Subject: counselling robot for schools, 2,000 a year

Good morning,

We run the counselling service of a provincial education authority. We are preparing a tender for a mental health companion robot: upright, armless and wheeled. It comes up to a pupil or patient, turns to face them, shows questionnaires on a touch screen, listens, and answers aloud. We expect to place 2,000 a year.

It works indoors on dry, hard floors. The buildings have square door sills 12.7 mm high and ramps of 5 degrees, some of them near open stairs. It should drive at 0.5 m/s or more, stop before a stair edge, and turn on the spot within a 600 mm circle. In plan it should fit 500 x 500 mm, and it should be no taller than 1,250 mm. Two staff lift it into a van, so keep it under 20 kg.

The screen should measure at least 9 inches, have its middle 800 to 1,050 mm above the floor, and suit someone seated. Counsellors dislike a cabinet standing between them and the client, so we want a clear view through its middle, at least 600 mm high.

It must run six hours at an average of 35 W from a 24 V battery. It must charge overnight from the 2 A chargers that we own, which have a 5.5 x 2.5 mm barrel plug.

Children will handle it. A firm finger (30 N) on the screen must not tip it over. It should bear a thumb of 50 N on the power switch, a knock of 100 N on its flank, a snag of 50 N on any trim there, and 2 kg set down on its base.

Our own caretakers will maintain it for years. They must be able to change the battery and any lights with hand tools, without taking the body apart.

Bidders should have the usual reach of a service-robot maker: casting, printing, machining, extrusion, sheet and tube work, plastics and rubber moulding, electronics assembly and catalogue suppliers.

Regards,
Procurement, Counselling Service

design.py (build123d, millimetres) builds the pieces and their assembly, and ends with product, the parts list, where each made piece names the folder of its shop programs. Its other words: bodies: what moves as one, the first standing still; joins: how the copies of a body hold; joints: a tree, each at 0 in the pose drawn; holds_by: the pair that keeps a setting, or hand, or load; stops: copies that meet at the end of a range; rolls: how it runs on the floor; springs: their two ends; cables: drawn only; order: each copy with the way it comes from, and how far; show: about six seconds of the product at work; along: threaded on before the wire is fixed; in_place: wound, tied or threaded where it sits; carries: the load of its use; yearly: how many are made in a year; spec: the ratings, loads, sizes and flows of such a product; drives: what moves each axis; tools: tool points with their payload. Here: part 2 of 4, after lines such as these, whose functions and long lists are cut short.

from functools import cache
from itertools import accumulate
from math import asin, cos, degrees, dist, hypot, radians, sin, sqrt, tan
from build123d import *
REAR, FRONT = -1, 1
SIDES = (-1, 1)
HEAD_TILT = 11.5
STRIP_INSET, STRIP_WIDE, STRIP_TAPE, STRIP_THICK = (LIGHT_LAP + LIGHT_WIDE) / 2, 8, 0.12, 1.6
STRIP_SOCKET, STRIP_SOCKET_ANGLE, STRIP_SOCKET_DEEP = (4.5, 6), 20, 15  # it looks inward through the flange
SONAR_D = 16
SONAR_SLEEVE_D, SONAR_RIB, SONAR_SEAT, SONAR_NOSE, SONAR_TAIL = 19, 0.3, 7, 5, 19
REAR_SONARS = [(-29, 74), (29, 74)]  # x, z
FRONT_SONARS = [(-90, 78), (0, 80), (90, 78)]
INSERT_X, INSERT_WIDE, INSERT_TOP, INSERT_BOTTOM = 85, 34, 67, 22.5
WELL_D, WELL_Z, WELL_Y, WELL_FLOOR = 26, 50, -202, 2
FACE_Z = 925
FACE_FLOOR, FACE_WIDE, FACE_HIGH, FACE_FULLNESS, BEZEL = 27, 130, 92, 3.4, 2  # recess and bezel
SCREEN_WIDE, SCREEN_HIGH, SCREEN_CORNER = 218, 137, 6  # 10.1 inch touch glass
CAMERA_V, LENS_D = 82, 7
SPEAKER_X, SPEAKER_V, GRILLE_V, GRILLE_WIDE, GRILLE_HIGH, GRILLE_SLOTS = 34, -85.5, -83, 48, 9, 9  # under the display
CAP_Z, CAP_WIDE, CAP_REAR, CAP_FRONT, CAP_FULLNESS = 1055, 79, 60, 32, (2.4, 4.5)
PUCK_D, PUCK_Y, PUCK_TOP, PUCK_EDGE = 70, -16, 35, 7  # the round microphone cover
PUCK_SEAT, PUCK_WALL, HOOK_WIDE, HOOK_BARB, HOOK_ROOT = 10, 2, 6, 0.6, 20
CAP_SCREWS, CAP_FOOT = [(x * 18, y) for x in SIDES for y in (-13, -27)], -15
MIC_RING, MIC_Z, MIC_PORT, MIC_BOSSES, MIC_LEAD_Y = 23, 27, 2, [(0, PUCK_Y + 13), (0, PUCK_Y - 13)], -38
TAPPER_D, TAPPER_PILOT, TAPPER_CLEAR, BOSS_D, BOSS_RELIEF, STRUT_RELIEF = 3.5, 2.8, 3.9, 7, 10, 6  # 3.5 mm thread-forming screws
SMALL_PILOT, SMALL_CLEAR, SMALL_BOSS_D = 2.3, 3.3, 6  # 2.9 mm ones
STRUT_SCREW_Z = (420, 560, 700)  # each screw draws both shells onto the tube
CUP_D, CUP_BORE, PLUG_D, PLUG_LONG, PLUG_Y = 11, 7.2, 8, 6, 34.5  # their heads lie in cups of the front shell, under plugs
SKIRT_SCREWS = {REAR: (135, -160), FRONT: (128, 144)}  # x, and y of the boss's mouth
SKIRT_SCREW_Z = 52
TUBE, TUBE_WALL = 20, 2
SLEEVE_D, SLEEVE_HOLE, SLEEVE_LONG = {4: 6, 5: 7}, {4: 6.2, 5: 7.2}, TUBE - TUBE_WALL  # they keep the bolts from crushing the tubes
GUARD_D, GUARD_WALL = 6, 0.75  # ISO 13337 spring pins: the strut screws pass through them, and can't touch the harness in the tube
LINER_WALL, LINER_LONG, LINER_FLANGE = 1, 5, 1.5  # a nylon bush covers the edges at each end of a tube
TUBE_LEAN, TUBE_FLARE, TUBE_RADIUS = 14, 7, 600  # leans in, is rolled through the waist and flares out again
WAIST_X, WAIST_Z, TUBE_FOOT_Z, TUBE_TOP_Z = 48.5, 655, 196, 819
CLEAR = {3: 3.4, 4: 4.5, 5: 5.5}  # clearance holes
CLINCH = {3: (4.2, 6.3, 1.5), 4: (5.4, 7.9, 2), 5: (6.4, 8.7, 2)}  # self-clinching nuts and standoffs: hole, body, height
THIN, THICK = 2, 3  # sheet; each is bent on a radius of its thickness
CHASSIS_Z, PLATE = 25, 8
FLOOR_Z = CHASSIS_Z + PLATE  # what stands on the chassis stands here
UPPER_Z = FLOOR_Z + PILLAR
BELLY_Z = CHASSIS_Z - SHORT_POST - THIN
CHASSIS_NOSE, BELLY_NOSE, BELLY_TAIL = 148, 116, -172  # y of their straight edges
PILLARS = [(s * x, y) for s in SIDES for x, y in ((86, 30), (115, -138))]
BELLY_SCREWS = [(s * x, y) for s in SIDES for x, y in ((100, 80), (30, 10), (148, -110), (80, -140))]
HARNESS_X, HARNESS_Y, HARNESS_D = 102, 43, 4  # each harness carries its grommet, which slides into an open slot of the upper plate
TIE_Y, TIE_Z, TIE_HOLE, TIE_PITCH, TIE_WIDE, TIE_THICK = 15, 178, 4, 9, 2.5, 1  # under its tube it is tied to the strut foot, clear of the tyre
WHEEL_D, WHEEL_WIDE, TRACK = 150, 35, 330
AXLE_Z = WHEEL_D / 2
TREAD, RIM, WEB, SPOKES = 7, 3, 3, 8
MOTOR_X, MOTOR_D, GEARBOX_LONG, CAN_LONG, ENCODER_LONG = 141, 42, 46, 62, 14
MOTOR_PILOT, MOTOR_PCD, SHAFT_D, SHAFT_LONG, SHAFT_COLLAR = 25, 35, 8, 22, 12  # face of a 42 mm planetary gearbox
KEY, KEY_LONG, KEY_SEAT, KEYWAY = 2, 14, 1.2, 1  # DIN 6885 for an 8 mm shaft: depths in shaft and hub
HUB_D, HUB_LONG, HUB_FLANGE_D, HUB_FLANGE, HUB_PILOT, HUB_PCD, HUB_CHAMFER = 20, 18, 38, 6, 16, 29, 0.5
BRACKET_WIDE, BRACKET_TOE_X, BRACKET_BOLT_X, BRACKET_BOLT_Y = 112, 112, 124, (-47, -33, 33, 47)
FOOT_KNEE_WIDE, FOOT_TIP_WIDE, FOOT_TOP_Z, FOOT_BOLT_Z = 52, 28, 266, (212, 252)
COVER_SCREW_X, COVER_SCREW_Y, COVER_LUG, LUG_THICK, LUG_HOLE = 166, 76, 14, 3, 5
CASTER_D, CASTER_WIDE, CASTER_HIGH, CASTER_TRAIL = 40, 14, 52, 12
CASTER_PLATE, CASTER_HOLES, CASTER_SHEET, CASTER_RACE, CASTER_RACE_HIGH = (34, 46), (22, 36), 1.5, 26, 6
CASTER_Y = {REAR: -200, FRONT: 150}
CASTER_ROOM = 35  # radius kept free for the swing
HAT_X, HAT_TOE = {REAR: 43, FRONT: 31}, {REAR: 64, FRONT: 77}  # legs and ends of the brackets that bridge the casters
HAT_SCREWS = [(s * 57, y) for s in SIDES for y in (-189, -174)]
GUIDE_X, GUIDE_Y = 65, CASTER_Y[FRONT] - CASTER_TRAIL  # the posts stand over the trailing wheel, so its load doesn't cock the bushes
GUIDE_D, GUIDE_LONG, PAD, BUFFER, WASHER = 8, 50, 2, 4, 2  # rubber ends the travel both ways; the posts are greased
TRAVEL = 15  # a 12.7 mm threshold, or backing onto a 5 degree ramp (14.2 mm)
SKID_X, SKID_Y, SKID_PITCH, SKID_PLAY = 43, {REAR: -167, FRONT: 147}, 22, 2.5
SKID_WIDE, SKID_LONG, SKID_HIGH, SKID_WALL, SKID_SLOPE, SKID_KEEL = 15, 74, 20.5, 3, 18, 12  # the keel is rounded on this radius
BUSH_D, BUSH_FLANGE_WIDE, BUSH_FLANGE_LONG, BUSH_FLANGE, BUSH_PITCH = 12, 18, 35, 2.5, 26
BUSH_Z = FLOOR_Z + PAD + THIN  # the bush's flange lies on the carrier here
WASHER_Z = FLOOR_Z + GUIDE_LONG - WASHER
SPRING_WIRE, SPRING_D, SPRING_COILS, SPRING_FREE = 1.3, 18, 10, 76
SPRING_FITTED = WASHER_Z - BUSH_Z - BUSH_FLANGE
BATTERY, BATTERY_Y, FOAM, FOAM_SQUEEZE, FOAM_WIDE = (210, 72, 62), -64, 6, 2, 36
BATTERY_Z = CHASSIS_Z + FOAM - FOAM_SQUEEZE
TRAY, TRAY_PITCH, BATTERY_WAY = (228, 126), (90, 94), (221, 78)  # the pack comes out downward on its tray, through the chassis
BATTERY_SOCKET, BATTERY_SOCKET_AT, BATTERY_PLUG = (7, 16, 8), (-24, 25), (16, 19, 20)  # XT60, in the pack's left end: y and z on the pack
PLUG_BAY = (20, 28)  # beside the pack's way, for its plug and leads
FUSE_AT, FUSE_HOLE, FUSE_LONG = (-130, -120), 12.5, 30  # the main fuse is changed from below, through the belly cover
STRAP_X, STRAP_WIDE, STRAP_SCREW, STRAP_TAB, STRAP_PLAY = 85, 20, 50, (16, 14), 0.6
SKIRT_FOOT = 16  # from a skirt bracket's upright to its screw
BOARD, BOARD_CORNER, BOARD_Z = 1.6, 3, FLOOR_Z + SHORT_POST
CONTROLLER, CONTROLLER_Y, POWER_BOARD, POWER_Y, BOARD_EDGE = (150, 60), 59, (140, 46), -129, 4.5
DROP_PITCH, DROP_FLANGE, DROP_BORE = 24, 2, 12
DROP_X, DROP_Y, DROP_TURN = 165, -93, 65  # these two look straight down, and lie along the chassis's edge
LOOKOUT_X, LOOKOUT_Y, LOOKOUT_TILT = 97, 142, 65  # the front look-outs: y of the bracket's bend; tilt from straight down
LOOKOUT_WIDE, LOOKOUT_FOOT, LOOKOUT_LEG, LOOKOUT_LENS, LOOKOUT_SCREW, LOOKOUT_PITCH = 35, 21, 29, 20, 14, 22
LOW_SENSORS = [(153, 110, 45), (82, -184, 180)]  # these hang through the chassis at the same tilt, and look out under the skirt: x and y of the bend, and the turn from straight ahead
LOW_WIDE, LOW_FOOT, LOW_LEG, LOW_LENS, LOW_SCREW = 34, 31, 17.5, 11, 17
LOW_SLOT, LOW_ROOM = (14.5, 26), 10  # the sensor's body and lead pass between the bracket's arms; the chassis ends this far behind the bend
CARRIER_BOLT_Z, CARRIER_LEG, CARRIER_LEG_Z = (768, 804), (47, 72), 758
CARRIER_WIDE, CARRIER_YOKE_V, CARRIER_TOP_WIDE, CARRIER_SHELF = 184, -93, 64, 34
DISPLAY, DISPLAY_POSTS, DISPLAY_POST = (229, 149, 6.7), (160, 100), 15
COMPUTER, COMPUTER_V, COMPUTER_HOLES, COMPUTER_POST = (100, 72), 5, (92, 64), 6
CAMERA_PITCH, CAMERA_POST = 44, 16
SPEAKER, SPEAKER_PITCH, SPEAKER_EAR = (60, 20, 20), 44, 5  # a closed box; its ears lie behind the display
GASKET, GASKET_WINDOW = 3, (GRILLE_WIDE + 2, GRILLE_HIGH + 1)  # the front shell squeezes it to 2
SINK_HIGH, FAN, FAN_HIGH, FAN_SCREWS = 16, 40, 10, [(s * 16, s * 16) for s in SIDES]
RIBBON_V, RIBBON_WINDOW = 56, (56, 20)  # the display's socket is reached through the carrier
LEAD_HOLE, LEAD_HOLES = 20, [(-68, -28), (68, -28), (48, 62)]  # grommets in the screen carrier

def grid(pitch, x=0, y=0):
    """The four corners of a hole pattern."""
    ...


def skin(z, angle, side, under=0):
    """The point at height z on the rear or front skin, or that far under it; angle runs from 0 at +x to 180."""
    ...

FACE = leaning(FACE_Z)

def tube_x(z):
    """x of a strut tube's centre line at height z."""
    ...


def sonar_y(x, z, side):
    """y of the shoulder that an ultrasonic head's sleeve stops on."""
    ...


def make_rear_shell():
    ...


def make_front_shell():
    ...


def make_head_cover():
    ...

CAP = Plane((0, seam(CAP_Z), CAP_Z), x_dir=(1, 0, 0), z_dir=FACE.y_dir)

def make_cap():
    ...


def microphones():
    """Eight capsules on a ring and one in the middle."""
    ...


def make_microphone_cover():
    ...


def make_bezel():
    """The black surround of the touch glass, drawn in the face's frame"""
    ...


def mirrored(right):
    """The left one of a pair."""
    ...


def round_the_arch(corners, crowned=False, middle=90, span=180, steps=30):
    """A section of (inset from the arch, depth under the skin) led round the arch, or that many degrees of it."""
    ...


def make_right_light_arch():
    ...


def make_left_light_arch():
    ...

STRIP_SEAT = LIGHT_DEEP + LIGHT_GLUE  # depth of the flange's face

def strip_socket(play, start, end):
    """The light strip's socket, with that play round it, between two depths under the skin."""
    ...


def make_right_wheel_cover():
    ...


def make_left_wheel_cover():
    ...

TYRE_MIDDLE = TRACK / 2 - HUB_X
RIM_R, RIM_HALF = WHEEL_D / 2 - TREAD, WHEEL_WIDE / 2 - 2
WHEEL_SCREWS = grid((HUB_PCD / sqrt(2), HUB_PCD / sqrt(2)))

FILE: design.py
def make_hub():
    with BuildPart() as hub:
        with BuildSketch(Plane.XZ):
            Polygon((0, -HUB_LONG), (HUB_D / 2, -HUB_LONG), (HUB_D / 2, -HUB_FLANGE), (HUB_FLANGE_D / 2, -HUB_FLANGE), (HUB_FLANGE_D / 2, 0), (HUB_PILOT / 2, 0), (HUB_PILOT / 2, WEB), (0, WEB), align=None)
        revolve(axis=Axis.Z)
        chamfer([edge for edge in hub.edges().filter_by(GeomType.CIRCLE) if edge.radius == HUB_FLANGE_D / 2 or edge.center().Z in (-HUB_LONG, WEB)], HUB_CHAMFER)
        Cylinder(SHAFT_D / 2, 3 * HUB_LONG, mode=Mode.SUBTRACT)  # reamed H7 for the 8 mm gearbox shaft
        chamfer([edge for edge in hub.edges().filter_by(GeomType.CIRCLE) if edge.radius == SHAFT_D / 2 and edge.center().Z < 0], HUB_CHAMFER)
        with Locations(*WHEEL_SCREWS):
            Cylinder(2, 2 * HUB_FLANGE + 1, mode=Mode.SUBTRACT)  # M4
        with BuildSketch():
            Rectangle(SHAFT_D / 2 + KEYWAY, KEY + 0.02, align=(Align.MIN, Align.CENTER))  # keyway
        extrude(amount=HUB_LONG, both=True, mode=Mode.SUBTRACT)
    return hub.part


def make_wheel_core():
    low, high, inner = TYRE_MIDDLE - RIM_HALF, TYRE_MIDDLE + RIM_HALF, RIM_R - RIM
    ring, rib = HUB_PCD / 2 + 6, 10
    with BuildPart() as core:
        with BuildSketch(Plane.XZ):
            Polygon((HUB_PILOT / 2 + 0.6, 0), (inner - 0.3, 0), (inner, low), (RIM_R - 0.3, low), (RIM_R, WEB / 2), (RIM_R - 0.3, high), (inner, high), (inner - 0.3, WEB),
                    (ring + 2.4, WEB), (ring + 2.2, WEB + rib), (ring + 0.2, WEB + rib), (ring, WEB), (HUB_PILOT / 2 + 0.1, WEB), (HUB_PILOT / 2 + 0.1, 0.5), align=None)
        revolve(axis=Axis.Z)
        for k in range(SPOKES):
            with BuildSketch(Plane.YZ.rotated((0, 0, 360 * k / SPOKES)).offset(ring + 1)):
                Polygon((-1.1, WEB - 1), (1.1, WEB - 1), (0.9, WEB + rib), (-0.9, WEB + rib), align=None)
            extrude(amount=inner - ring)
        with Locations(*WHEEL_SCREWS):
            Hole(CLEAR[4] / 2)
    return core.part


def make_tyre():
    low, high, r = TYRE_MIDDLE - WHEEL_WIDE / 2, TYRE_MIDDLE + WHEEL_WIDE / 2, WHEEL_D / 2
    lip = RIM_R - 2
    with BuildPart() as tyre:  # moulded over the rim, and round its edges
        with BuildSketch(Plane.XZ) as section:
            with BuildLine():
                ThreePointArc((r - 1, low), (r, TYRE_MIDDLE), (r - 1, high))
                Polyline((r - 1, high), (lip, high), (lip, high - 2), (RIM_R - 0.3, high - 2), (RIM_R, WEB / 2), (RIM_R - 0.3, low + 2), (lip, low + 2), (lip, low), (r - 1, low))
            make_face()
            fillet(section.vertices().group_by(Axis.X)[-1], 4)
        revolve(axis=Axis.Z)
    return tyre.part


def make_guide_bush():
    """Guides the front caster's carrier on its post, seats the spring and ends the travel."""
    top, bore = WASHER_Z - BUFFER - TRAVEL - BUSH_Z, GUIDE_D / 2 + 0.08
    with BuildPart() as bush:
        with BuildSketch(Plane.XZ):
            Polygon((bore + 0.4, 0.2 - THIN), (BUSH_D / 2 - 0.4, 0.2 - THIN), (BUSH_D / 2, 0.6 - THIN), (BUSH_D / 2, 0), (BUSH_D / 2 + 0.3, 0), (BUSH_D / 2 + 0.3, BUSH_FLANGE),
                    (BUSH_D / 2, top), (bore + 0.6, top), (bore + 0.22, top - 0.4), (bore, 0.6 - THIN), align=None)
        revolve(axis=Axis.Z)
        with BuildSketch():  # screwed down, it takes the tilt that the caster's trail gives
            SlotOverall(BUSH_FLANGE_LONG, BUSH_FLANGE_WIDE, rotation=90)
            Circle(BUSH_D / 2 - 1, mode=Mode.SUBTRACT)
            with GridLocations(0, BUSH_PITCH, 1, 2):
                Circle(CLEAR[3] / 2, mode=Mode.SUBTRACT)
        extrude(amount=BUSH_FLANGE)
    return bush.part


def make_sill_skid():
    """Two runners under a flat back, which lies on z = 0; its screws sit between them."""
    half, lean = SKID_LONG / 2, tan(radians(1))
    point = SKID_HIGH + SKID_KEEL * (1 / cos(radians(SKID_SLOPE)) - 1)
    end = point - half * tan(radians(SKID_SLOPE))
    with BuildPart() as skid:
        with BuildSketch(Plane.YZ) as side:
            Polygon((-half, 0), (end * lean - half, -end), (0, -point), (half - end * lean, -end), (half, 0), align=None)
            fillet(side.vertices().sort_by(Axis.Y)[0], SKID_KEEL)
        extrude(amount=SKID_WIDE, both=True)
        with BuildSketch(Plane.XZ) as channel:
            outer, inner = SKID_WIDE / 2, SKID_WIDE / 2 - SKID_WALL
            edge = [(outer, 0), (outer - point * lean, -point), (inner + (point - SKID_WALL) * lean, -point), (inner, -SKID_WALL)]
            Polygon(*((-x, z) for x, z in edge), *reversed(edge), align=None)
            fillet(channel.vertices().group_by(Axis.Y)[1], 0.6)
        extrude(amount=SKID_LONG, both=True, mode=Mode.INTERSECT)
        with GridLocations(0, SKID_PITCH, 1, 2):
            Hole(CLEAR[4] / 2)
    return skid.part


def make_caster_spring():
    with BuildPart() as spring:
        with BuildSketch():
            Circle(SPRING_D / 2)
            Circle(SPRING_D / 2 - SPRING_WIRE, mode=Mode.SUBTRACT)
        extrude(amount=SPRING_FITTED)
    return spring.part


# ---------------------------------------------------------------- plates and brackets
def folded(plane, line, thick, wide):
    """A strip of sheet, bent along a middle line that lies in the plane."""
    with BuildPart() as strip:
        with BuildSketch(plane):
            with BuildLine():
                FilletPolyline(*line, radius=1.5 * thick)
            trace(line_width=thick)
        extrude(amount=wide / 2, both=True)
    return strip.part


def board_holes(size, y=0):
    return grid([length - 2 * BOARD_EDGE for length in size], 0, y)


def screw_pairs(places, pitch, behind):
    """x, y of two screws side by side, that far behind each place."""
    points = [(place * Pos(s * pitch / 2, -behind)).position for place in places for s in SIDES]
    return [(round(p.X, 2), round(p.Y, 2)) for p in points]


BRACKET_BOLTS = [(s * BRACKET_BOLT_X, y) for s in SIDES for y in BRACKET_BOLT_Y]
BOARD_SCREWS = [*board_holes(CONTROLLER, CONTROLLER_Y), *board_holes(POWER_BOARD, POWER_Y)]
TRAY_SCREWS = grid(TRAY_PITCH, 0, BATTERY_Y)
STRAP_SCREWS = grid((2 * STRAP_X, 2 * STRAP_SCREW), 0, BATTERY_Y)
COVER_SCREWS = grid((2 * COVER_SCREW_X, 2 * COVER_SCREW_Y))
SKIRT_BRACKETS = [(s * SKIRT_SCREWS[side][0], SKIRT_SCREWS[side][1], side) for side in (FRONT, REAR) for s in SIDES]
SKIRT_FEET = [(x, y - side * SKIRT_FOOT) for x, y, side in SKIRT_BRACKETS]
DROP_PLACES = [Pos(s * DROP_X, DROP_Y, FLOOR_Z) * Rot(0, 0, s * DROP_TURN) for s in SIDES]
LOOKOUT_PLACES = [Pos(s * LOOKOUT_X, LOOKOUT_Y, FLOOR_Z) for s in SIDES]
LOW_PLACES = [Pos(s * x, y, FLOOR_Z) * Rot(0, 0, -s * turn) for x, y, turn in LOW_SENSORS for s in SIDES]
DROP_SCREWS = screw_pairs(DROP_PLACES, DROP_PITCH, 0)
SENSOR_FEET = [*screw_pairs(LOOKOUT_PLACES, LOOKOUT_PITCH, LOOKOUT_SCREW), *screw_pairs(LOW_PLACES, DROP_PITCH, LOW_SCREW)]
GUIDES = [(s * GUIDE_X, GUIDE_Y) for s in SIDES]
BUSH_SCREWS = grid((2 * GUIDE_X, BUSH_PITCH), 0, GUIDE_Y)
SKID_SCREWS = {side: grid((2 * SKID_X, SKID_PITCH), 0, y) for side, y in SKID_Y.items()}
CHASSIS_CLEAR = {5: BRACKET_BOLTS, 4: [*PILLARS, *HAT_SCREWS, *SKIRT_FEET]}
CHASSIS_TAPPED = {6: GUIDES, 4: [*COVER_SCREWS, *TRAY_SCREWS, *SKID_SCREWS[REAR]], 3: [*BOARD_SCREWS, *BELLY_SCREWS, *DROP_SCREWS, *SENSOR_FEET]}
AHEAD = (Align.CENTER, Align.MIN)


def base_plan(z, under, nose, skids, holes):
    """The base's outline under the skin, cut off at its nose, notched for wheels, low sensors and the skids on the sides named, with holes of (diameter, places)."""
    with BuildSketch(mode=Mode.PRIVATE) as plan:
        with BuildLine():
            points = [skin(z, 10 * k, REAR, under) for k in range(18)] + [skin(z, 180 - 10 * k, FRONT, under) for k in range(18)]
            Spline(*((p.X, p.Y) for p in points), periodic=True)
        make_face()
        with Locations((0, nose)):
            Rectangle(2 * TRACK, 100, align=AHEAD, mode=Mode.SUBTRACT)
        with Locations(*((s * (MOTOR_X + THICK + 41), 0) for s in SIDES)):
            RectangleRounded(80, 134, 3, mode=Mode.SUBTRACT)
        with Locations(*((0, SKID_Y[side] + side * SKID_LONG / 2) for side in skids)):
            RectangleRounded(2 * (SKID_X + SKID_PLAY) + SKID_WIDE, 2 * (SKID_LONG + SKID_PLAY), 3, mode=Mode.SUBTRACT)
        with Locations(*(place * Pos(0, -LOW_ROOM, -FLOOR_Z) for place in LOW_PLACES)):
            RectangleRounded(LOW_WIDE + 2, 60, 2, align=AHEAD, mode=Mode.SUBTRACT)
        for d, places in holes:
            with Locations(*places):
                Circle(d / 2, mode=Mode.SUBTRACT)
    return plan.sketch


def chassis_blank():
    """The chassis as the laser leaves it."""
    plan = base_plan(CHASSIS_Z, 10, CHASSIS_NOSE, [FRONT], [(FUSE_HOLE, [FUSE_AT])])
    with BuildPart() as blank:
        extrude(plan, amount=PLATE, dir=(0, 0, 1))
        with BuildSketch(Plane((0, BATTERY_Y, 0))):  # the way for the battery, its straps and its plug
            RectangleRounded(*BATTERY_WAY, 3)
            with GridLocations(2 * STRAP_X, 0, 2, 1):
                RectangleRounded(STRAP_WIDE + 4, 2 * STRAP_SCREW + 18, 3)
            with Locations((-BATTERY[0] / 2, -BATTERY_WAY[1] / 2)):
                RectangleRounded(2 * PLUG_BAY[0], PLUG_BAY[1], 4, align=AHEAD)
        extrude(amount=PLATE, mode=Mode.SUBTRACT)
        with BuildSketch():  # notches for the rear caster, the inserts and the floor sensors
            with Locations((0, CASTER_Y[REAR] - 50)):
                SlotOverall(100 + 2 * CASTER_ROOM, 2 * CASTER_ROOM, rotation=90)
            with Locations(*((s * (INSERT_X + 2), -208) for s in SIDES)):
                RectangleRounded(INSERT_WIDE + 8, 60, 2)
            with Locations(*(place * Pos(0, -LOW_SLOT[1], -FLOOR_Z) for place in LOW_PLACES)):
                RectangleRounded(LOW_SLOT[0] + 1, LOW_SLOT[1], 3, align=AHEAD)
            with Locations(*(place * Pos(0, -DROP_BORE, -FLOOR_Z) for place in DROP_PLACES)):
                SlotOverall(3 * DROP_BORE, DROP_BORE, rotation=90)
        extrude(amount=PLATE, mode=Mode.SUBTRACT)
    return blank.part


def make_chassis():
    with BuildPart() as chassis:
        add(chassis_blank())
        for d, places in (*((CLEAR[d], places) for d, places in CHASSIS_CLEAR.items()), *CHASSIS_TAPPED.items()):
            with Locations(*places):
                Hole(d / 2)
    return chassis.part


def make_belly_cover():
    plan = base_plan(BELLY_Z, 9, BELLY_NOSE, SIDES, [(CLEAR[3], BELLY_SCREWS), (18, [FUSE_AT])])
    with BuildPart() as cover:
        extrude(plan, amount=THIN, dir=(0, 0, 1))
        with BuildSketch():
            with Locations((0, BELLY_TAIL - 100)):
                Rectangle(2 * TRACK, 100, align=AHEAD)
            with Locations(*((s * (COVER_SCREW_X + 30), 0) for s in SIDES)):  # the wheel covers' lugs swing out through here, and the rear wheel sensors look down
                Rectangle(80, TRACK)
        extrude(amount=THIN, mode=Mode.SUBTRACT)
    return cover.part


def make_upper_plate():
    edge, ear = MOTOR_X + THICK, BRACKET_WIDE / 2
    half = [(76, 26), (88, ear), (edge, ear), (edge, -75), (124, -148), (104, -148), (80, -100)]  # open over the power board's plugs
    with BuildPart() as plate:
        with BuildSketch() as plan:
            Polygon(*[(-x, y) for x, y in half], *reversed(half), align=None)
            fillet(plan.vertices(), 6)
            with Locations(*((s * HARNESS_X, HARNESS_Y) for s in SIDES)):
                Rectangle(9, ear, align=(Align.CENTER, Align.MIN), mode=Mode.SUBTRACT)  # the grommet is squeezed in through this
            for d, places in ((CLEAR[5], BRACKET_BOLTS), (CLEAR[4], PILLARS), (12, [(s * HARNESS_X, HARNESS_Y) for s in SIDES])):
                with Locations(*places):
                    Circle(d / 2, mode=Mode.SUBTRACT)
        extrude(amount=THIN)
    return plate.part


def make_battery_tray():
    with BuildPart() as tray:
        with BuildSketch():
            RectangleRounded(*TRAY, 8)
            with Locations(*grid(TRAY_PITCH), *grid((2 * STRAP_X, 2 * STRAP_SCREW))):
                Circle(CLEAR[4] / 2, mode=Mode.SUBTRACT)
        extrude(amount=THIN)
    return tray.part


def make_battery_pad():
    with BuildPart() as pad:
        with BuildSketch():
            RectangleRounded(FOAM_WIDE, BATTERY[1] - 8, 5)
        extrude(amount=FOAM)
    return pad.part


WEB_X = MOTOR_X + THICK / 2
MOTOR_BRACKET_LINE = [(BRACKET_TOE_X, FLOOR_Z + THICK / 2), (WEB_X, FLOOR_Z + THICK / 2), (WEB_X, UPPER_Z - THICK / 2), (BRACKET_TOE_X, UPPER_Z - THICK / 2)]


def make_motor_bracket():
    with BuildPart() as bracket:
        add(folded(Plane.XZ, MOTOR_BRACKET_LINE, THICK, BRACKET_WIDE))
        fillet(bracket.edges().filter_by(Axis.Z).group_by(Axis.X)[0], 3)
        with Locations(*((BRACKET_BOLT_X, y) for y in BRACKET_BOLT_Y)):
            Cylinder(CLINCH[5][0] / 2, 3 * UPPER_Z, mode=Mode.SUBTRACT)
        with BuildSketch(Plane.YZ.offset(MOTOR_X)):
            with Locations((0, AXLE_Z)):
                Circle(MOTOR_PILOT / 2 + 0.15)  # takes the gearbox's 25 mm pilot
                with PolarLocations(MOTOR_PCD / 2, 4, 45):
                    Circle(CLEAR[4] / 2)
        extrude(amount=THICK, mode=Mode.SUBTRACT)
    return bracket.part


def on_tube(z, out=0):
    """The frame on the right tube's lower straight, that far out from its centre line: y along the tube, z outward."""
    outward = Vector(cos(radians(TUBE_LEAN)), 0, sin(radians(TUBE_LEAN)))
    return Plane(Vector(tube_x(z), 0, z) + outward * out, x_dir=(0, 1, 0), z_dir=outward)


FOOT_Z = UPPER_Z + THIN
FOOT_TIP = on_tube(FOOT_TOP_Z, -(TUBE + THICK) / 2).origin
FOOT_KNEE_Z = FOOT_TIP.Z - (WEB_X - FOOT_TIP.X) / tan(radians(TUBE_LEAN))
STRUT_FOOT_LINE = [(BRACKET_TOE_X, FOOT_Z + THICK / 2), (WEB_X, FOOT_Z + THICK / 2), (WEB_X, FOOT_KNEE_Z), (FOOT_TIP.X, FOOT_TIP.Z)]


def make_strut_foot():
    knee, long = FOOT_KNEE_WIDE / 2, dist(*STRUT_FOOT_LINE[2:]) - 4
    with BuildPart() as foot:
        add(folded(Plane.XZ, STRUT_FOOT_LINE, THICK, BRACKET_WIDE))
        fillet(foot.edges().filter_by(Axis.Z).group_by(Axis.X)[0], 3)
        with BuildSketch(Plane.YZ.offset(MOTOR_X + THICK + 1)):  # the gusset
            for s in SIDES:
                Polygon((s * 60, FOOT_Z + 14), (s * BRACKET_WIDE / 2, FOOT_Z + 14), (s * knee, FOOT_KNEE_Z - 4), (s * knee, 2 * FOOT_TOP_Z), (s * 60, 2 * FOOT_TOP_Z), align=None)
        extrude(amount=-60, dir=(1, 0, 0), mode=Mode.SUBTRACT)
        with BuildSketch(on_tube(FOOT_TOP_Z)):
            for s in SIDES:
                Polygon((s * knee, -long), (s * FOOT_TIP_WIDE / 2, 0), (s * FOOT_TIP_WIDE / 2, 1), (s * 60, 1), (s * 60, -long), align=None)
            with Locations(*((0, (z - FOOT_TOP_Z) / cos(radians(TUBE_LEAN))) for z in FOOT_BOLT_Z)):
                Circle(CLINCH[5][0] / 2)
            with Locations(*grid((2 * TIE_Y, TIE_PITCH), 0, (TIE_Z - FOOT_TOP_Z) / cos(radians(TUBE_LEAN)))):  # the front pair takes the tie, on the left or the right
                Circle(TIE_HOLE / 2)
        extrude(amount=TUBE, both=True, mode=Mode.SUBTRACT)
        with Locations(*((BRACKET_BOLT_X, y, FOOT_Z) for y in BRACKET_BOLT_Y)):
            Cylinder(CLEAR[5] / 2, 3 * THICK, mode=Mode.SUBTRACT)
    return foot.part


def hat_line(foot_z, side):
    """The middle line of a bracket that bridges a caster."""
    half = [(HAT_TOE[side], foot_z + THIN / 2), (HAT_X[side], foot_z + THIN / 2), (HAT_X[side], CASTER_HIGH + THIN / 2)]
    return [*((-x, z) for x, z in half), *reversed(half)]


CASTER_BRACKET_LINE = hat_line(FLOOR_Z, REAR)
CASTER_CARRIER_LINE = hat_line(FLOOR_Z + PAD, FRONT)
CASTER_BRACKET_WIDE, CASTER_CARRIER_WIDE, CASTER_EDGE = 52, 48, 18  # each ends this far beyond its swivel
CASTER_BRACKET_HEEL = -198


def make_caster_bracket():
    back = CASTER_Y[REAR] - CASTER_EDGE
    with BuildPart() as bracket:
        add(folded(Plane.XZ.offset(-back - CASTER_BRACKET_WIDE / 2), CASTER_BRACKET_LINE, THIN, CASTER_BRACKET_WIDE))
        with BuildSketch():
            for s in SIDES:  # its rear corners clear the shell
                Polygon((s * 26, back), (s * 34, CASTER_BRACKET_HEEL), (s * 70, CASTER_BRACKET_HEEL), (s * 70, back), align=None)
            with Locations(*HAT_SCREWS, *grid(CASTER_HOLES[::-1], 0, CASTER_Y[REAR])):
                Circle(CLINCH[4][0] / 2)
        extrude(amount=2 * CASTER_HIGH, both=True, mode=Mode.SUBTRACT)
    return bracket.part


def make_caster_carrier():
    front = CASTER_Y[FRONT] + CASTER_EDGE
    with BuildPart() as carrier:
        add(folded(Plane.XZ.offset(CASTER_CARRIER_WIDE / 2 - front), CASTER_CARRIER_LINE, THIN, CASTER_CARRIER_WIDE))
        fillet([edge for edge in carrier.edges().filter_by(Axis.Z) if abs(edge.center().X) > GUIDE_X], 6)
        with BuildSketch():
            with Locations(*grid(CASTER_HOLES[::-1], 0, CASTER_Y[FRONT]), *SKID_SCREWS[FRONT]):
                Circle(CLINCH[4][0] / 2)
            with Locations((0, front)):
                RectangleRounded(16, 54, 3)  # clears the middle ultrasonic head's collar at full travel
            with Locations(*GUIDES):
                Circle(BUSH_D / 2 + 0.3)  # the bushes are set to the posts, then screwed tight
            with Locations(*BUSH_SCREWS):
                Circle(CLINCH[3][0] / 2)
        extrude(amount=2 * CASTER_HIGH, mode=Mode.SUBTRACT)
    return carrier.part


STRAP_LEG = BATTERY[1] / 2 + STRAP_PLAY + THIN / 2
STRAP_HALF = [(STRAP_SCREW + 7, CHASSIS_Z + THIN / 2), (STRAP_LEG, CHASSIS_Z + THIN / 2), (STRAP_LEG, BATTERY_Z + BATTERY[2] + THIN / 2)]
STRAP_LINE = [*((-y, z) for y, z in STRAP_HALF), *reversed(STRAP_HALF)]


def make_battery_strap():
    top, end = STRAP_HALF[-1][1], BATTERY[0] / 2 - STRAP_X + STRAP_PLAY + THIN / 2
    with BuildPart() as strap:
        add(folded(Plane.YZ, STRAP_LINE, THIN, STRAP_WIDE))
        add(folded(Plane.XZ, [(0, top), (end, top), (end, top - STRAP_TAB[1])], THIN, STRAP_TAB[0]))  # stops the pack's end
        fillet([edge for edge in strap.edges().filter_by(Axis.Z) if abs(edge.center().Y) > STRAP_SCREW], 3)
        with Locations(*((0, s * STRAP_SCREW, CHASSIS_Z) for s in SIDES)):
            Cylinder(CLINCH[4][0] / 2, 3 * THIN, mode=Mode.SUBTRACT)
    return strap.part


SKIRT_BRACKET_LINE = [(-SKIRT_FOOT - 8, FLOOR_Z + THIN / 2), (-THIN / 2, FLOOR_Z + THIN / 2), (-THIN / 2, SKIRT_SCREW_Z + 7)]


def make_skirt_bracket():
    with BuildPart() as bracket:
        add(folded(Plane.YZ, SKIRT_BRACKET_LINE, THIN, 18))
        fillet([*bracket.edges().filter_by(Axis.Z).group_by(Axis.Y)[0], *bracket.edges().filter_by(Axis.Y).group_by(Axis.Z)[-1]], 3)
        with Locations((0, -SKIRT_FOOT, FLOOR_Z)):
            Cylinder(CLINCH[4][0] / 2, 3 * THIN, mode=Mode.SUBTRACT)
        with Locations((0, 0, SKIRT_SCREW_Z)):
            Cylinder(TAPPER_CLEAR / 2, 3 * THIN, rotation=(90, 0, 0), mode=Mode.SUBTRACT)
    return bracket.part


LOOKOUT_UP = Vector(0, cos(radians(LOOKOUT_TILT)), sin(radians(LOOKOUT_TILT)))
LOOKOUT_BACK = Vector(0, -LOOKOUT_UP.Z, LOOKOUT_UP.Y)
LOOKOUT_SEAT = Plane(Vector(0, 0, THIN / 2) + LOOKOUT_UP * LOOKOUT_LENS + LOOKOUT_BACK * THIN / 2, x_dir=(1, 0, 0), z_dir=LOOKOUT_BACK)
LOW_FACE = Plane(Vector(0, 0, THIN / 2) - LOOKOUT_UP * LOW_LENS - LOOKOUT_BACK * THIN / 2, x_dir=(1, 0, 0), z_dir=LOOKOUT_BACK)


def make_sensor_bracket():
    """Its leg leans over toward +y, and the sensor looks through it."""
    line = [(-LOOKOUT_FOOT, THIN / 2), (0, THIN / 2), (LOOKOUT_LEG * LOOKOUT_UP.Y, THIN / 2 + LOOKOUT_LEG * LOOKOUT_UP.Z)]
    with BuildPart() as bracket:
        add(folded(Plane.YZ, line, THIN, LOOKOUT_WIDE))
        with BuildSketch(LOOKOUT_SEAT):
            Circle(5.5)
            with GridLocations(DROP_PITCH, 0, 2, 1):
                Circle(CLINCH[3][0] / 2)
        extrude(amount=-THIN, mode=Mode.SUBTRACT)
        with Locations(*((s * LOOKOUT_PITCH / 2, -LOOKOUT_SCREW) for s in SIDES)):
            Cylinder(CLEAR[3] / 2, 3 * THIN, mode=Mode.SUBTRACT)
    return bracket.part


def make_low_sensor_bracket():
    """Its two arms are bent down and back; the sensor's flange lies on their faces, and looks toward +y."""
    line = [(-LOW_FOOT, THIN / 2), (0, THIN / 2), (-LOW_LEG * LOOKOUT_UP.Y, THIN / 2 - LOW_LEG * LOOKOUT_UP.Z)]
    with BuildPart() as bracket:
        add(folded(Plane.YZ, line, THIN, LOW_WIDE))
        fillet(bracket.edges().filter_by(Axis.Z).group_by(Axis.Y)[0], 3)
        with BuildSketch():
            RectangleRounded(LOW_SLOT[0], 2 * LOW_SLOT[1], 3)
            with Locations(*((s * DROP_PITCH / 2, -LOW_SCREW) for s in SIDES)):
                Circle(CLEAR[3] / 2)
        extrude(amount=LOW_LEG, both=True, mode=Mode.SUBTRACT)
        with BuildSketch(LOW_FACE):
            with GridLocations(DROP_PITCH, 0, 2, 1):
                Circle(CLINCH[3][0] / 2)
        extrude(amount=THIN, mode=Mode.SUBTRACT)
    return bracket.part


def on_face(x, v, forward):
    """A point of the head: across, up its lean, and before the seam."""
    return FACE.from_local_coords((x, v, -forward))


CARRIER_Y = -(TUBE + THIN) / 2
CARRIER_KNEE_V = (on_face(0, 0, THIN / 2).Y - CARRIER_Y) / sin(radians(HEAD_TILT))
CARRIER_TOP_V = (CAP_Z - FACE_Z) / cos(radians(HEAD_TILT)) + CAP_FOOT - THIN / 2
CARRIER_LINE = [(CARRIER_Y, CARRIER_LEG_Z), *((p.Y, p.Z) for p in (on_face(0, CARRIER_KNEE_V, THIN / 2), on_face(0, CARRIER_TOP_V, THIN / 2), on_face(0, CARRIER_TOP_V, -CARRIER_SHELF)))]
SPEAKER_HOLES = [(s * SPEAKER_PITCH / 2, SPEAKER[1] / 2 + SPEAKER_EAR) for s in SIDES]
SPEAKER_SCREWS = [(s * SPEAKER_X + x, SPEAKER_V + v) for s in SIDES for x, v in SPEAKER_HOLES]

COMPUTER_SCREWS = grid(COMPUTER_HOLES, 0, COMPUTER_V)
CAMERA_SCREWS = [(s * CAMERA_PITCH / 2, CAMERA_V) for s in SIDES]
CARRIER_BOLTS = [(s * tube_x(z), z) for s in SIDES for z in CARRIER_BOLT_Z]


def make_screen_carrier():
    """Ties the two tubes together over the opening, and carries all that is in the head."""
    inner, outer = CARRIER_LEG
    half = [(inner, CARRIER_YOKE_V), (inner, -200), (outer, -200), (outer, CARRIER_YOKE_V), (CARRIER_WIDE / 2, -65), (CARRIER_WIDE / 2, 65), (CARRIER_TOP_WIDE / 2, CARRIER_TOP_V - 12), (CARRIER_TOP_WIDE / 2, 200)]
    with BuildPart() as carrier:
        add(folded(Plane.YZ, CARRIER_LINE, THIN, CARRIER_WIDE + 10))
        with BuildSketch(FACE) as outline:
            Polygon(*half, *((-x, v) for x, v in reversed(half)), align=None)
            fillet(outline.vertices(), 4)
            for d, places in (
                (CLINCH[3][0], [*SPEAKER_SCREWS, *COMPUTER_SCREWS, *CAMERA_SCREWS]), (CLEAR[3], grid(DISPLAY_POSTS)),
                (LEAD_HOLE, LEAD_HOLES),
            ):
                with Locations(*places):
                    Circle(d / 2, mode=Mode.SUBTRACT)
            with Locations((0, RIBBON_V)):
                RectangleRounded(*RIBBON_WINDOW, 4, mode=Mode.SUBTRACT)
        extrude(amount=60, both=True, mode=Mode.INTERSECT)
        with Locations(*((x, CARRIER_Y, z) for x, z in CARRIER_BOLTS)):
            Cylinder(CLEAR[4] / 2, 2 * THIN, rotation=(90, 0, 0), mode=Mode.SUBTRACT)
        with BuildSketch(CAP.offset(CAP_FOOT)):
            with Locations(*CAP_SCREWS):
                Circle(CLINCH[3][0] / 2)
        extrude(amount=THIN + 0.5, both=True, mode=Mode.SUBTRACT)
    return carrier.part


def make_speaker_gasket():
    """Seals a loudspeaker to its opening in the front shell."""
    with BuildPart() as gasket:
        with BuildSketch():
            RectangleRounded(*SPEAKER[:2], 2)
            with Locations((0, GRILLE_V - SPEAKER_V)):
                RectangleRounded(*GASKET_WINDOW, 3, mode=Mode.SUBTRACT)
        extrude(amount=GASKET)
    return gasket.part


def tube_points():
    """x, z where the tube's centre line starts, enters its roll, leaves it and ends."""
    return [(tube_x(z), z) for z in (TUBE_FOOT_Z, WAIST_Z - TUBE_RADIUS * sin(radians(TUBE_LEAN)), WAIST_Z + TUBE_RADIUS * sin(radians(TUBE_FLARE)), TUBE_TOP_Z)]


def make_strut_tube():
    start, roll, leave, end = tube_points()
    with BuildPart() as tube:
        with BuildLine(Plane.XZ) as path:
            Line(start, roll)
            ThreePointArc(roll, (WAIST_X, WAIST_Z), leave)
            Line(leave, end)
        with BuildSketch(Plane((start[0], 0, start[1]), x_dir=(0, 1, 0), z_dir=on_tube(TUBE_FOOT_Z).y_dir)):
            Rectangle(TUBE, TUBE)
            Rectangle(TUBE - 2 * TUBE_WALL, TUBE - 2 * TUBE_WALL, mode=Mode.SUBTRACT)
        sweep(path=path.wire())
        with Locations(*(on_tube(z).location for z in FOOT_BOLT_Z)):
            Cylinder(CLEAR[5] / 2, 2 * TUBE, mode=Mode.SUBTRACT)
        for d, heights in ((GUARD_D, STRUT_SCREW_Z), (CLEAR[4], CARRIER_BOLT_Z)):
            with Locations(*((tube_x(z), 0, z) for z in heights)):
                Cylinder(d / 2, 2 * TUBE, rotation=(90, 0, 0), mode=Mode.SUBTRACT)
        for d, places in ((5, [on_tube(z) for z in FOOT_BOLT_Z]), (4, [Plane((tube_x(z), 0, z), z_dir=(0, -1, 0)) for z in CARRIER_BOLT_Z])):
            with BuildSketch(*places):  # the sleeves go in through one wall
                Circle(SLEEVE_HOLE[d] / 2)
            extrude(amount=TUBE, mode=Mode.SUBTRACT)
    return tube.part


def bare_board(size):
    with BuildPart() as board:
        with BuildSketch():
            RectangleRounded(*size, BOARD_CORNER)
            with Locations(*board_holes(size)):
                Circle(1.6, mode=Mode.SUBTRACT)
        extrude(amount=BOARD)
    return board.part


def make_controller_board():
    return bare_board(CONTROLLER)


def make_power_board():
    return bare_board(POWER_BOARD)


UP, DOWN = (Align.CENTER, Align.CENTER, Align.MIN), (Align.CENTER, Align.CENTER, Align.MAX)
OUTWARD = (Align.MAX, Align.CENTER, Align.CENTER)
MOTOR_SCREWS = grid((MOTOR_PCD / sqrt(2), MOTOR_PCD / sqrt(2)))
MOTOR_TAIL = GEARBOX_LONG + CAN_LONG + ENCODER_LONG


def make_gearbox():
    """Front face on z = 0; its two ball bearings and planet stages are inside"""
    with BuildPart() as box:
        Cylinder(MOTOR_D / 2, GEARBOX_LONG, align=DOWN)
        chamfer(box.edges().filter_by(GeomType.CIRCLE), 0.4)
        with BuildSketch(Plane.XY.offset(-9), Plane.XY.offset(2 - GEARBOX_LONG)):
            Circle(MOTOR_D / 2)
            Circle(MOTOR_D / 2 - 0.4, mode=Mode.SUBTRACT)
        extrude(amount=0.5, mode=Mode.SUBTRACT)  # joints of front cover, ring gear and motor flange
        Cylinder(MOTOR_PILOT / 2, 2.5, align=UP)
        with Locations(*MOTOR_SCREWS):
            Cylinder(2, 8, align=DOWN, mode=Mode.SUBTRACT)
        Cylinder(SHAFT_COLLAR / 2 + 0.05, 32, mode=Mode.SUBTRACT)
    return box.part


def make_motor():
    with BuildPart() as motor:
        with Locations((0, 0, -GEARBOX_LONG)):
            Cylinder(MOTOR_D / 2 - 0.1, CAN_LONG, align=DOWN)
        fillet(motor.edges().group_by(Axis.Z)[0], 1.2)
        with Locations((0, 0, -MOTOR_TAIL)):
            Cylinder(MOTOR_D / 2 - 2, ENCODER_LONG, align=UP)  # Hall encoder under its cap
            Box(5, 15, 4.5, align=DOWN)  # keyed six-way socket
    return motor.part


def make_key(play=0):
    """DIN 6885 A, lying along z as it does in the gearbox's shaft."""
    with BuildPart() as key:
        with BuildSketch(Plane.YZ.offset(SHAFT_D / 2 - KEY_SEAT)):
            with Locations((0, SHAFT_LONG - HUB_LONG / 2)):
                SlotOverall(KEY_LONG + play, KEY + play, rotation=90)
        extrude(amount=KEY)
    return key.part


def make_motor_shaft():
    with BuildPart() as shaft:
        Cylinder(SHAFT_D / 2 - 0.01, SHAFT_LONG, align=UP)
        chamfer(shaft.edges().group_by(Axis.Z)[-1], 0.4)
        with Locations((0, 0, SHAFT_LONG - HUB_LONG)):
            Cylinder(SHAFT_COLLAR / 2, 20, align=DOWN)  # the end screw draws the hub against this shoulder
        add(make_key(-0.01), mode=Mode.SUBTRACT)
        with Locations((0, 0, SHAFT_LONG)):
            Cylinder(1.5, 10, align=DOWN, mode=Mode.SUBTRACT)  # M3
    return shaft.part


CASTER_AXLE = (-CASTER_TRAIL, 0, CASTER_D / 2 - CASTER_HIGH)
FORK_TOP = -CASTER_SHEET - CASTER_RACE_HIGH


def make_caster_plate():
    """The plate's top on z = 0; the wheel trails toward -x."""
    with BuildPart() as plate:
        with BuildSketch():
            RectangleRounded(*CASTER_PLATE, 4)
            with Locations(*grid(CASTER_HOLES)):
                Circle(CLEAR[4] / 2, mode=Mode.SUBTRACT)
        extrude(amount=-CASTER_SHEET)
        with Locations((0, 0, -CASTER_SHEET)):
            Cone(CASTER_RACE / 2 - 1, CASTER_RACE / 2 - 3, CASTER_RACE_HIGH / 2 - 0.1, align=DOWN)  # upper ball race
        Cylinder(3, CASTER_SHEET + 0.2 - FORK_TOP, align=DOWN)  # king pin, riveted under the fork
        with Locations((0, 0, FORK_TOP - CASTER_SHEET - 0.1)):
            Cone(3, 4.5, 1.2, align=DOWN)
    return plate.part


def make_caster_fork():
    inside = CASTER_WIDE + 3
    with BuildPart() as fork:
        with BuildSketch(Plane.YZ):  # bent sheet: a crown and two legs
            with Locations((0, FORK_TOP - CASTER_HIGH)):
                RectangleRounded(inside + 2 * CASTER_SHEET, 2 * CASTER_HIGH, 2.5 * CASTER_SHEET)
                RectangleRounded(inside, 2 * CASTER_HIGH - 2 * CASTER_SHEET, 1.5 * CASTER_SHEET, mode=Mode.SUBTRACT)
        extrude(amount=CASTER_D, both=True)
        with BuildSketch(Plane.XZ) as side:
            x, _, z = CASTER_AXLE
            Polygon((x - 7, z - 6), (x + 6, z - 6), (CASTER_RACE / 2, FORK_TOP - 5), (CASTER_RACE / 2, FORK_TOP), (-CASTER_RACE / 2, FORK_TOP), align=None)
            fillet(side.vertices().group_by(Axis.Y)[0], 4)
        extrude(amount=CASTER_D, both=True, mode=Mode.INTERSECT)
        with Locations((0, 0, FORK_TOP)):
            Cone(CASTER_RACE / 2, CASTER_RACE / 2 - 1, CASTER_RACE_HIGH / 2, align=UP)  # lower ball race
            Cylinder(3.1, 3 * CASTER_RACE_HIGH, mode=Mode.SUBTRACT)
        with Locations(Location(CASTER_AXLE, (90, 0, 0))):
            Cylinder(2.5, inside + 2 * CASTER_SHEET)
            with Locations(*((0, 0, s * (inside / 2 + CASTER_SHEET + 0.7)) for s in SIDES)):
                Cylinder(4, 1.4)  # the axle's rivet heads
    return fork.part


def make_caster_wheel():
    with BuildPart() as wheel:
        with Locations(Location(CASTER_AXLE, (90, 0, 0))):
            Cylinder(CASTER_D / 2, CASTER_WIDE)
            fillet(wheel.edges().filter_by(GeomType.CIRCLE), 3)
            Cylinder(6, CASTER_WIDE + 2.6)
            Cylinder(2.6, 2 * CASTER_WIDE, mode=Mode.SUBTRACT)
    return wheel.part


def make_battery():
    with BuildPart() as battery:
        Box(*BATTERY, align=UP)
        fillet(battery.edges(), 4)
        with Locations((-BATTERY[0] / 2, *BATTERY_SOCKET_AT)):
            Box(*BATTERY_SOCKET, align=OUTWARD)
    return battery.part


def make_battery_plug():
    """Around the pack's socket, whose root is the origin; its wires leave upward."""
    with BuildPart() as plug:
        with Locations((-0.5, 0, 4.5)):
            Box(*BATTERY_PLUG, align=OUTWARD)
        fillet(plug.edges().filter_by(Axis.X), 1)
        Box(BATTERY_SOCKET[0], *(size - 0.04 for size in BATTERY_SOCKET[1:]), align=OUTWARD, mode=Mode.SUBTRACT)
    return plug.part


def make_fuse_holder():
    """The flange's underside on z = 0; its cap unscrews with a coin, and brings the fuse out."""
    with BuildPart() as holder:
        Cylinder(7.5, 2, align=UP)
        Cylinder(6, 7, align=UP)
        with Locations((0, 0, 7)):
            Box(9, 1.6, 2, align=DOWN, mode=Mode.SUBTRACT)
        Cylinder(6, 15, align=DOWN)
        Cylinder(5, FUSE_LONG - 6, align=DOWN)
        with Locations(*((0, s * 3, 0) for s in SIDES)):
            Box(4.8, 0.5, FUSE_LONG, align=DOWN)  # tabs
    return holder.part


def make_sonar():
    """The sleeve's shoulder on z = 0; it sounds toward +z."""
    with BuildPart() as sonar:
        Cylinder(SONAR_D / 2 - 0.2, SONAR_NOSE + 0.5, align=UP)
        Cylinder(SONAR_SLEEVE_D / 2 + 0.04, SONAR_SEAT + 4, align=DOWN)  # rubber sleeve
        chamfer(sonar.edges().filter_by(GeomType.CIRCLE).filter_by(lambda edge: edge.radius > SONAR_D / 2), 0.6)
        with Locations(*((0, 0, -SONAR_SEAT * k / 3) for k in (1, 2))):
            Cylinder(SONAR_SLEEVE_D / 2 + SONAR_RIB, 1)  # its two ribs, which the collar squeezes
        Cylinder(SONAR_D / 2 - 1, 15, align=DOWN)
        Box(10, 5, SONAR_TAIL, align=DOWN)  # keyed four-way socket
    return sonar.part


def make_drop_sensor():
    with BuildPart() as sensor:
        with BuildSketch():
            SlotOverall(DROP_PITCH + 9, 12)
            with Locations(*((s * DROP_PITCH / 2, 0) for s in SIDES)):
                Circle(CLEAR[3] / 2, mode=Mode.SUBTRACT)
        extrude(amount=DROP_FLANGE)
        Box(14, 12, 10, align=UP)
        Cylinder(5, 4, align=DOWN)  # lens
        Box(8, 4, 14, align=UP)  # keyed three-way socket
    return sensor.part


@cache
def make_right_led_strip():
    """Its tape is on the wheel cover's flange and its LEDs face the diffuser"""
    edges, back = [STRIP_INSET + s * STRIP_WIDE / 2 for s in SIDES], STRIP_SEAT - STRIP_TAPE
    with BuildPart() as strip:
        add(round_the_arch([(edges[0], back - STRIP_THICK), (edges[1], back - STRIP_THICK), (edges[1], back), (edges[0], back)], span=156))
        add(strip_socket(0, back - 2 * STRIP_THICK, STRIP_SOCKET_DEEP))
    return strip.part


def make_left_led_strip():
    return mirrored(make_right_led_strip())


def make_switch_body():
    """The head's underside on z = 0."""
    with BuildPart() as body:
        Cylinder(9, 2, align=UP)
        chamfer(body.edges().sort_by(Axis.Z)[-1], 0.8)
        Cylinder(8, 15, align=DOWN)
        Cylinder(7, 26, align=DOWN)
        with Locations((0, 0, -26)):
            with Locations((-4, 0), (0, 0), (4, 0)):
                Box(0.5, 2.8, 7, align=DOWN)  # contact tabs
        with Locations((0, 0, 3)):
            Cylinder(6.1, 6.1, align=DOWN, mode=Mode.SUBTRACT)  # the button slides in here
    return body.part


def make_switch_button():
    with BuildPart() as button:
        with Locations((0, 0, -0.5)):
            Cylinder(6, 2.8, align=UP)
        fillet(button.edges().sort_by(Axis.Z)[-1], 0.25)
    return button.part


def make_charge_socket():
    """The flange's underside on z = 0; it takes a 5.5 x 2.5 barrel plug."""
    with BuildPart() as socket:
        Cylinder(6, 14, align=DOWN)
        Cylinder(6.9, 2, align=UP)
        chamfer(socket.edges().group_by(Axis.Z)[-1], 0.5)
        with Locations((0, 0, -8)):
            Cylinder(3.15, 10, align=UP, mode=Mode.SUBTRACT)
            Cylinder(1.2, 9, align=UP)
        with Locations(*((0, y, -14) for y in (-4, 0, 4))):
            Box(2.2, 0.4, 4.5, align=DOWN)
    return socket.part


def make_display():
    """In the face's frame: the panel behind the shell's floor, its touch glass level with the bezel."""
    back = THIN + DISPLAY_POST
    with BuildPart() as display:
        with BuildSketch(Plane.XY.offset(-back)):
            RectangleRounded(*DISPLAY[:2], 4)
        extrude(amount=-DISPLAY[2])
        with BuildSketch(Plane.XY.offset(-back)):
            RectangleRounded(SCREEN_WIDE, SCREEN_HIGH, SCREEN_CORNER)
        extrude(amount=back - FACE_FLOOR - BEZEL)
        with Locations(*((x, v, -back) for x, v in grid(DISPLAY_POSTS))):
            Cylinder(1.5, 7, align=DOWN, mode=Mode.SUBTRACT)
        with Locations((0, RIBBON_V, -back)):
            Box(40, 8, 6, align=UP)  # touch and backlight
    return display.part


def make_computer():
    with BuildPart() as computer:
        with BuildSketch():
            RectangleRounded(*COMPUTER, 3)
            with Locations(*grid(COMPUTER_HOLES)):
                Circle(1.6, mode=Mode.SUBTRACT)
        extrude(amount=BOARD)
        with Locations((0, 0, BOARD)):
            Box(48, 40, 4, align=UP)  # heat sink
            with GridLocations(5, 0, 10, 1):
                Box(1.5, 40, SINK_HIGH, align=UP)
            with Locations(*FAN_SCREWS):
                Cylinder(3, SINK_HIGH, align=UP)
                with Locations((0, 0, SINK_HIGH)):
                    Cylinder(1.5, 8, align=DOWN, mode=Mode.SUBTRACT)
            with Locations((-44, 0), (44, 0)):
                Box(6, 10, 7, align=UP)  # sockets for the data and power harnesses
            with Locations((0, 31), (0, -31)):
                Box(60, 8, 6, align=UP)  # sockets for display, camera and microphones, and for loudspeakers and fan
    return computer.part


def make_fan():
    with BuildPart() as fan:
        with BuildSketch():
            RectangleRounded(FAN, FAN, 4)
            Circle(FAN / 2 - 1, mode=Mode.SUBTRACT)
            Circle(10)
            with Locations(*FAN_SCREWS, *((-x, y) for x, y in FAN_SCREWS)):
                Circle(CLEAR[3] / 2, mode=Mode.SUBTRACT)
        extrude(amount=FAN_HIGH)
        with PolarLocations(14, 7):
            with Locations(Location((0, 0, FAN_HIGH / 2), (50, 0, 0))):
                Box(9, 8, 0.8)  # blades
        Box(FAN - 1, 2, 1, align=UP)
        Box(2, FAN - 1, 1, align=UP)
    return fan.part


def make_camera():
    with BuildPart() as camera:
        with BuildSketch():
            RectangleRounded(CAMERA_PITCH + 9, 10, 2)
            with Locations(*((s * CAMERA_PITCH / 2, 0) for s in SIDES)):
                Circle(1.6, mode=Mode.SUBTRACT)
        extrude(amount=BOARD)
        Box(9, 9, 5, align=UP)
        Cylinder(LENS_D / 2 - 0.3, FACE_FLOOR - CAMERA_POST + 1.5, align=UP)
        Box(10, 4, 3, align=DOWN)  # socket
    return camera.part


def make_microphone_array():
    with BuildPart() as array:
        with BuildSketch():
            Circle(MIC_RING + 6)
            with Locations(*((x, y - PUCK_Y) for x, y in MIC_BOSSES)):
                Circle(SMALL_CLEAR / 2, mode=Mode.SUBTRACT)
        extrude(amount=BOARD)
        with Locations(*microphones()):
            Cylinder(3.2, PUCK_TOP - PUCK_WALL - MIC_Z - 0.1, align=UP)  # capsules in their rubber boots
        with Locations((0, MIC_LEAD_Y - PUCK_Y)):
            Box(10, 4, 4, align=DOWN)  # socket
    return array.part


def make_speaker():
    """A driver in its closed box, whose back is on z = 0; it sounds toward +z."""
    with BuildPart() as speaker:
        with BuildSketch():
            RectangleRounded(*SPEAKER[:2], 2)
        extrude(amount=SPEAKER[2])
        with BuildSketch():
            with Locations(*SPEAKER_HOLES):
                RectangleRounded(9, 2 * SPEAKER_EAR + 2, 1)  # ears
                Circle(CLEAR[3] / 2, mode=Mode.SUBTRACT)
        extrude(amount=THIN)
        with BuildSketch(Plane.XY.offset(SPEAKER[2])):
            with Locations((0, GRILLE_V - SPEAKER_V)):
                SlotOverall(*GASKET_WINDOW)  # the diaphragm lies in here
        extrude(amount=-2, mode=Mode.SUBTRACT)
    return speaker.part


# ---------------------------------------------------------------- standard parts
def make_button_screw(d, long):
    """ISO 7380."""
    r, high = 0.95 * d, 0.55 * d
    with BuildPart() as screw:
        with BuildSketch(Plane.XZ):
            with BuildLine():
                Polyline((0.4 * d, high), (0, high), (0, -long), (0.38 * d, -long), (d / 2, 0.12 * d - long), (d / 2, 0), (r, 0), (r, 0.08 * d))
                RadiusArc((r, 0.08 * d), (0.4 * d, high), -d)
            make_face()
        revolve(axis=Axis.Z)
        with BuildSketch(Plane.XY.offset(high)):
            RegularPolygon({3: 2, 4: 2.5, 5: 3}[d] / 2, 6, major_radius=False)
        extrude(amount=-0.35 * d, mode=Mode.SUBTRACT)
    return screw.part


def make_tapping_screw(d, long):
    r, high = 0.95 * d, 0.83 * d
    with BuildPart() as screw:
        with BuildSketch(Plane.XZ):
            Polygon((0, -long), (0.1 * d, -long), (d / 2, 0.8 * d - long), (d / 2, 0), (r, 0), (r, 0.48 * d), (0.64 * d, high), (0, high), align=None)
        revolve(axis=Axis.Z)
        with Locations(Pos(0, 0, high), Pos(0, 0, high) * Rot(0, 0, 90)):
            Box(d, 0.2 * d, 0.45 * d, align=DOWN, mode=Mode.SUBTRACT)
    return screw.part


def make_guide_post():
    """ISO 7379 shoulder screw; the head's underside on z = 0."""
    with BuildPart() as screw:
        Cylinder(6.5, 5.5, align=UP)
        Cylinder(GUIDE_D / 2 - 0.01, GUIDE_LONG, align=DOWN)
        Cylinder(3, GUIDE_LONG + 11, align=DOWN)
        with BuildSketch(Plane.XY.offset(5.5)):
            RegularPolygon(2, 6, major_radius=False)
        extrude(amount=-3.3, mode=Mode.SUBTRACT)
    return screw.part


def make_ring(bore, d, high):
    """A washer, a pad, a sleeve or a self-clinching standoff."""
    with BuildPart() as ring:
        Cylinder(d / 2, high, align=UP)
        Hole(bore / 2)
    return ring.part


def make_nut(d, flats, high, collar=0):
    with BuildPart() as nut:
        with BuildSketch():
            RegularPolygon(flats / 2, 6, major_radius=False)
        extrude(amount=high)
        if collar:
            Cylinder(0.47 * flats, high + collar, align=UP)
        Hole(d / 2)
    return nut.part


def make_clinch_nut(d):
    shank, body, high = CLINCH[d]
    with BuildPart() as nut:
        Cylinder(body / 2, high, align=UP)
        Cylinder(shank / 2, 0.9, align=DOWN)
        Hole(d / 2)
    return nut.part


def make_hexagon_standoff(d, flats, long, stud=0):
    with BuildPart() as standoff:
        with BuildSketch():
            RegularPolygon(flats / 2, 6, major_radius=False)
        extrude(amount=long)
        with Locations((0, 0, long)):
            Cylinder(d / 2, min(2.5 * d, long - 1), align=DOWN, mode=Mode.SUBTRACT)
        if stud:
            Cylinder(d / 2, stud, align=DOWN)
        else:
            Cylinder(d / 2, 2.5 * d, align=UP, mode=Mode.SUBTRACT)
    return standoff.part


def make_grommet(hole, bore, flange):
    """For 2 mm sheet, which lies under z = 0."""
    with BuildPart() as grommet:
        with Locations((0, 0, 1), (0, 0, -THIN - 1)):
            Cylinder(flange / 2, 2)
        fillet(grommet.edges().filter_by(GeomType.CIRCLE), 0.8)
        Cylinder(hole / 2, THIN, align=DOWN)
        Hole(bore / 2)
        fillet(grommet.edges().filter_by(GeomType.CIRCLE).filter_by(lambda edge: abs(edge.radius - bore / 2) < 0.01), 0.4)
    return grommet.part


def make_screw_plug():
    """Its face on z = 0."""
    with BuildPart() as plug:
        Cylinder(PLUG_D / 2, PLUG_LONG, align=UP)
        chamfer(plug.edges().group_by(Axis.Z)[-1], 0.6)
    return plug.part


def make_guard_pin():
    """ISO 13337, as it sits in its hole; its middle on z = 0."""
    with BuildPart() as guard:
        Cylinder(GUARD_D / 2, TUBE)
        chamfer(guard.edges().filter_by(GeomType.CIRCLE), GUARD_WALL / 2)
        Hole(GUARD_D / 2 - GUARD_WALL)
        Box(GUARD_WALL, GUARD_D, TUBE, align=(Align.CENTER, Align.MAX, Align.CENTER), mode=Mode.SUBTRACT)  # slot
    return guard.part


def make_tube_liner():
    """Its flange stands on the tube's end, z = 0."""
    inside = TUBE - 2 * TUBE_WALL
    with BuildPart() as liner:
        Box(TUBE - 1, TUBE - 1, LINER_FLANGE, align=UP)
        Box(inside + 0.06, inside + 0.06, LINER_LONG, align=DOWN)
        chamfer(liner.edges().group_by(Axis.Z)[0], LINER_WALL / 2)
        Box(inside - 2 * LINER_WALL, inside - 2 * LINER_WALL, 3 * LINER_LONG, mode=Mode.SUBTRACT)
        fillet(liner.faces().sort_by(Axis.Z)[-1].inner_wires()[0].edges(), LINER_WALL)
    return liner.part


def make_cable_tie():
    """Drawn tight through two holes of a strut foot, whose outer face is z = 0, and round the harness, which runs along x."""
    half, r = TIE_PITCH / 2 - sqrt(TIE_HOLE**2 - TIE_WIDE**2) / 2 + 0.01, HARNESS_D / 2 + 0.1
    inside = [(-half, -THICK - 0.01), (half, -THICK - 0.01), (half, r), (r / 2, 2 * r), (-r / 2, 2 * r), (-half, r)]
    with BuildPart() as tie:
        with BuildSketch(Plane.YZ):
            Polygon(*inside, align=None)
            offset(amount=TIE_THICK)
            with Locations((0, -THICK - 2.5)):
                Rectangle(5, 4)  # its lock
            Polygon(*inside, align=None, mode=Mode.SUBTRACT)
        extrude(amount=TIE_WIDE / 2, both=True)
    return tie.part


# ---------------------------------------------------------------- places
def at(x, y, z, way=(0, 0, 1)):
    """A place, with the piece's z along way."""
    return Plane((x, y, z), z_dir=way).location


def below(x, y, z):
    return at(x, y, z, (0, 0, -1))


def turned(side):
    """A piece of the right side, on the left or the right."""
    return Rot(0, 0, 180 if side < 0 else 0)


def on_axle(side, x):
    """On a wheel's axis, with z outward and x upward."""
    return Plane((side * x, 0, AXLE_Z), x_dir=(0, 0, 1), z_dir=(side, 0, 0)).location


def facing(x, v, forward, side=FRONT):
    """On the head, with z toward the face or toward the rear."""
    return FACE.location * Pos(x, v, -forward) * Rot(0, 180 if side == FRONT else 0, 0)


def round_tube(side, z):
    """On a tube's centre line: x outward, y forward."""
    out = Vector(side, 0, tube_x(z - 0.5) - tube_x(z + 0.5)).normalized()
    return Plane((side * tube_x(z), 0, z), x_dir=out, z_dir=out.cross(Vector(0, 1, 0))).location


LOOKOUT_SEATS = [place * LOOKOUT_SEAT.location for place in LOOKOUT_PLACES]
LOW_FACES = [place * LOW_FACE.location for place in LOW_PLACES]
SENSOR_PLACES = [*DROP_PLACES, *LOOKOUT_SEATS, *(face * Pos(0, 0, -DROP_FLANGE) for face in LOW_FACES)]
TUBE_ENDS = [round_tube(1, TUBE_FOOT_Z) * Rot(180, 0, 0), round_tube(1, TUBE_TOP_Z)]
BATTERY_PLUG_AT = Vector(-BATTERY[0] / 2, BATTERY_Y + BATTERY_SOCKET_AT[0], BATTERY_Z + BATTERY_SOCKET_AT[1])
FAN_PLACE = facing(0, COMPUTER_V, -COMPUTER_POST - BOARD - SINK_HIGH, REAR)
CASTERS = [Pos(0, CASTER_Y[side], CASTER_HIGH) * Rot(0, 0, 90) for side in (REAR, FRONT)]
CASTER_SCREWS = [place for side in (REAR, FRONT) for place in grid(CASTER_HOLES[::-1], 0, CASTER_Y[side])]
SONARS = [(x, sonar_y(x, z, side), z, side) for places, side in ((REAR_SONARS, REAR), (FRONT_SONARS, FRONT)) for x, z in places]
SWITCH, SOCKET = (at(s * INSERT_X, WELL_Y, WELL_Z, (0, -1, 0)) for s in SIDES)

if __name__ == "__main__":
    screw = cache(make_button_screw)
    tapper = cache(make_tapping_screw)
    clinch = cache(make_clinch_nut)
    standoff = cache(lambda long: make_ring(3, CLINCH[3][0], long))
    once = cache(lambda make, *sizes: make(*sizes))
    assembly = Compound(children=[
        Pos(0, 0, CHASSIS_Z) * make_chassis(),  # Chassis-1
        Location() * make_rear_shell(),  # Rear shell-1
        Location() * make_front_shell(),  # Front shell-1
        Location() * make_head_cover(),  # Head cover-1
        CAP.location * make_cap(),  # Cap-1
        CAP.location * Pos(0, PUCK_Y, 0) * make_microphone_cover(),  # Microphone cover-1
        FACE.location * make_bezel(),  # Bezel-1
        Location() * make_left_wheel_cover(),  # Left wheel cover-1
        Location() * make_right_wheel_cover(),  # Right wheel cover-1
        Location() * make_left_light_arch(),  # Left light arch-1
        Location() * make_right_light_arch(),  # Right light arch-1
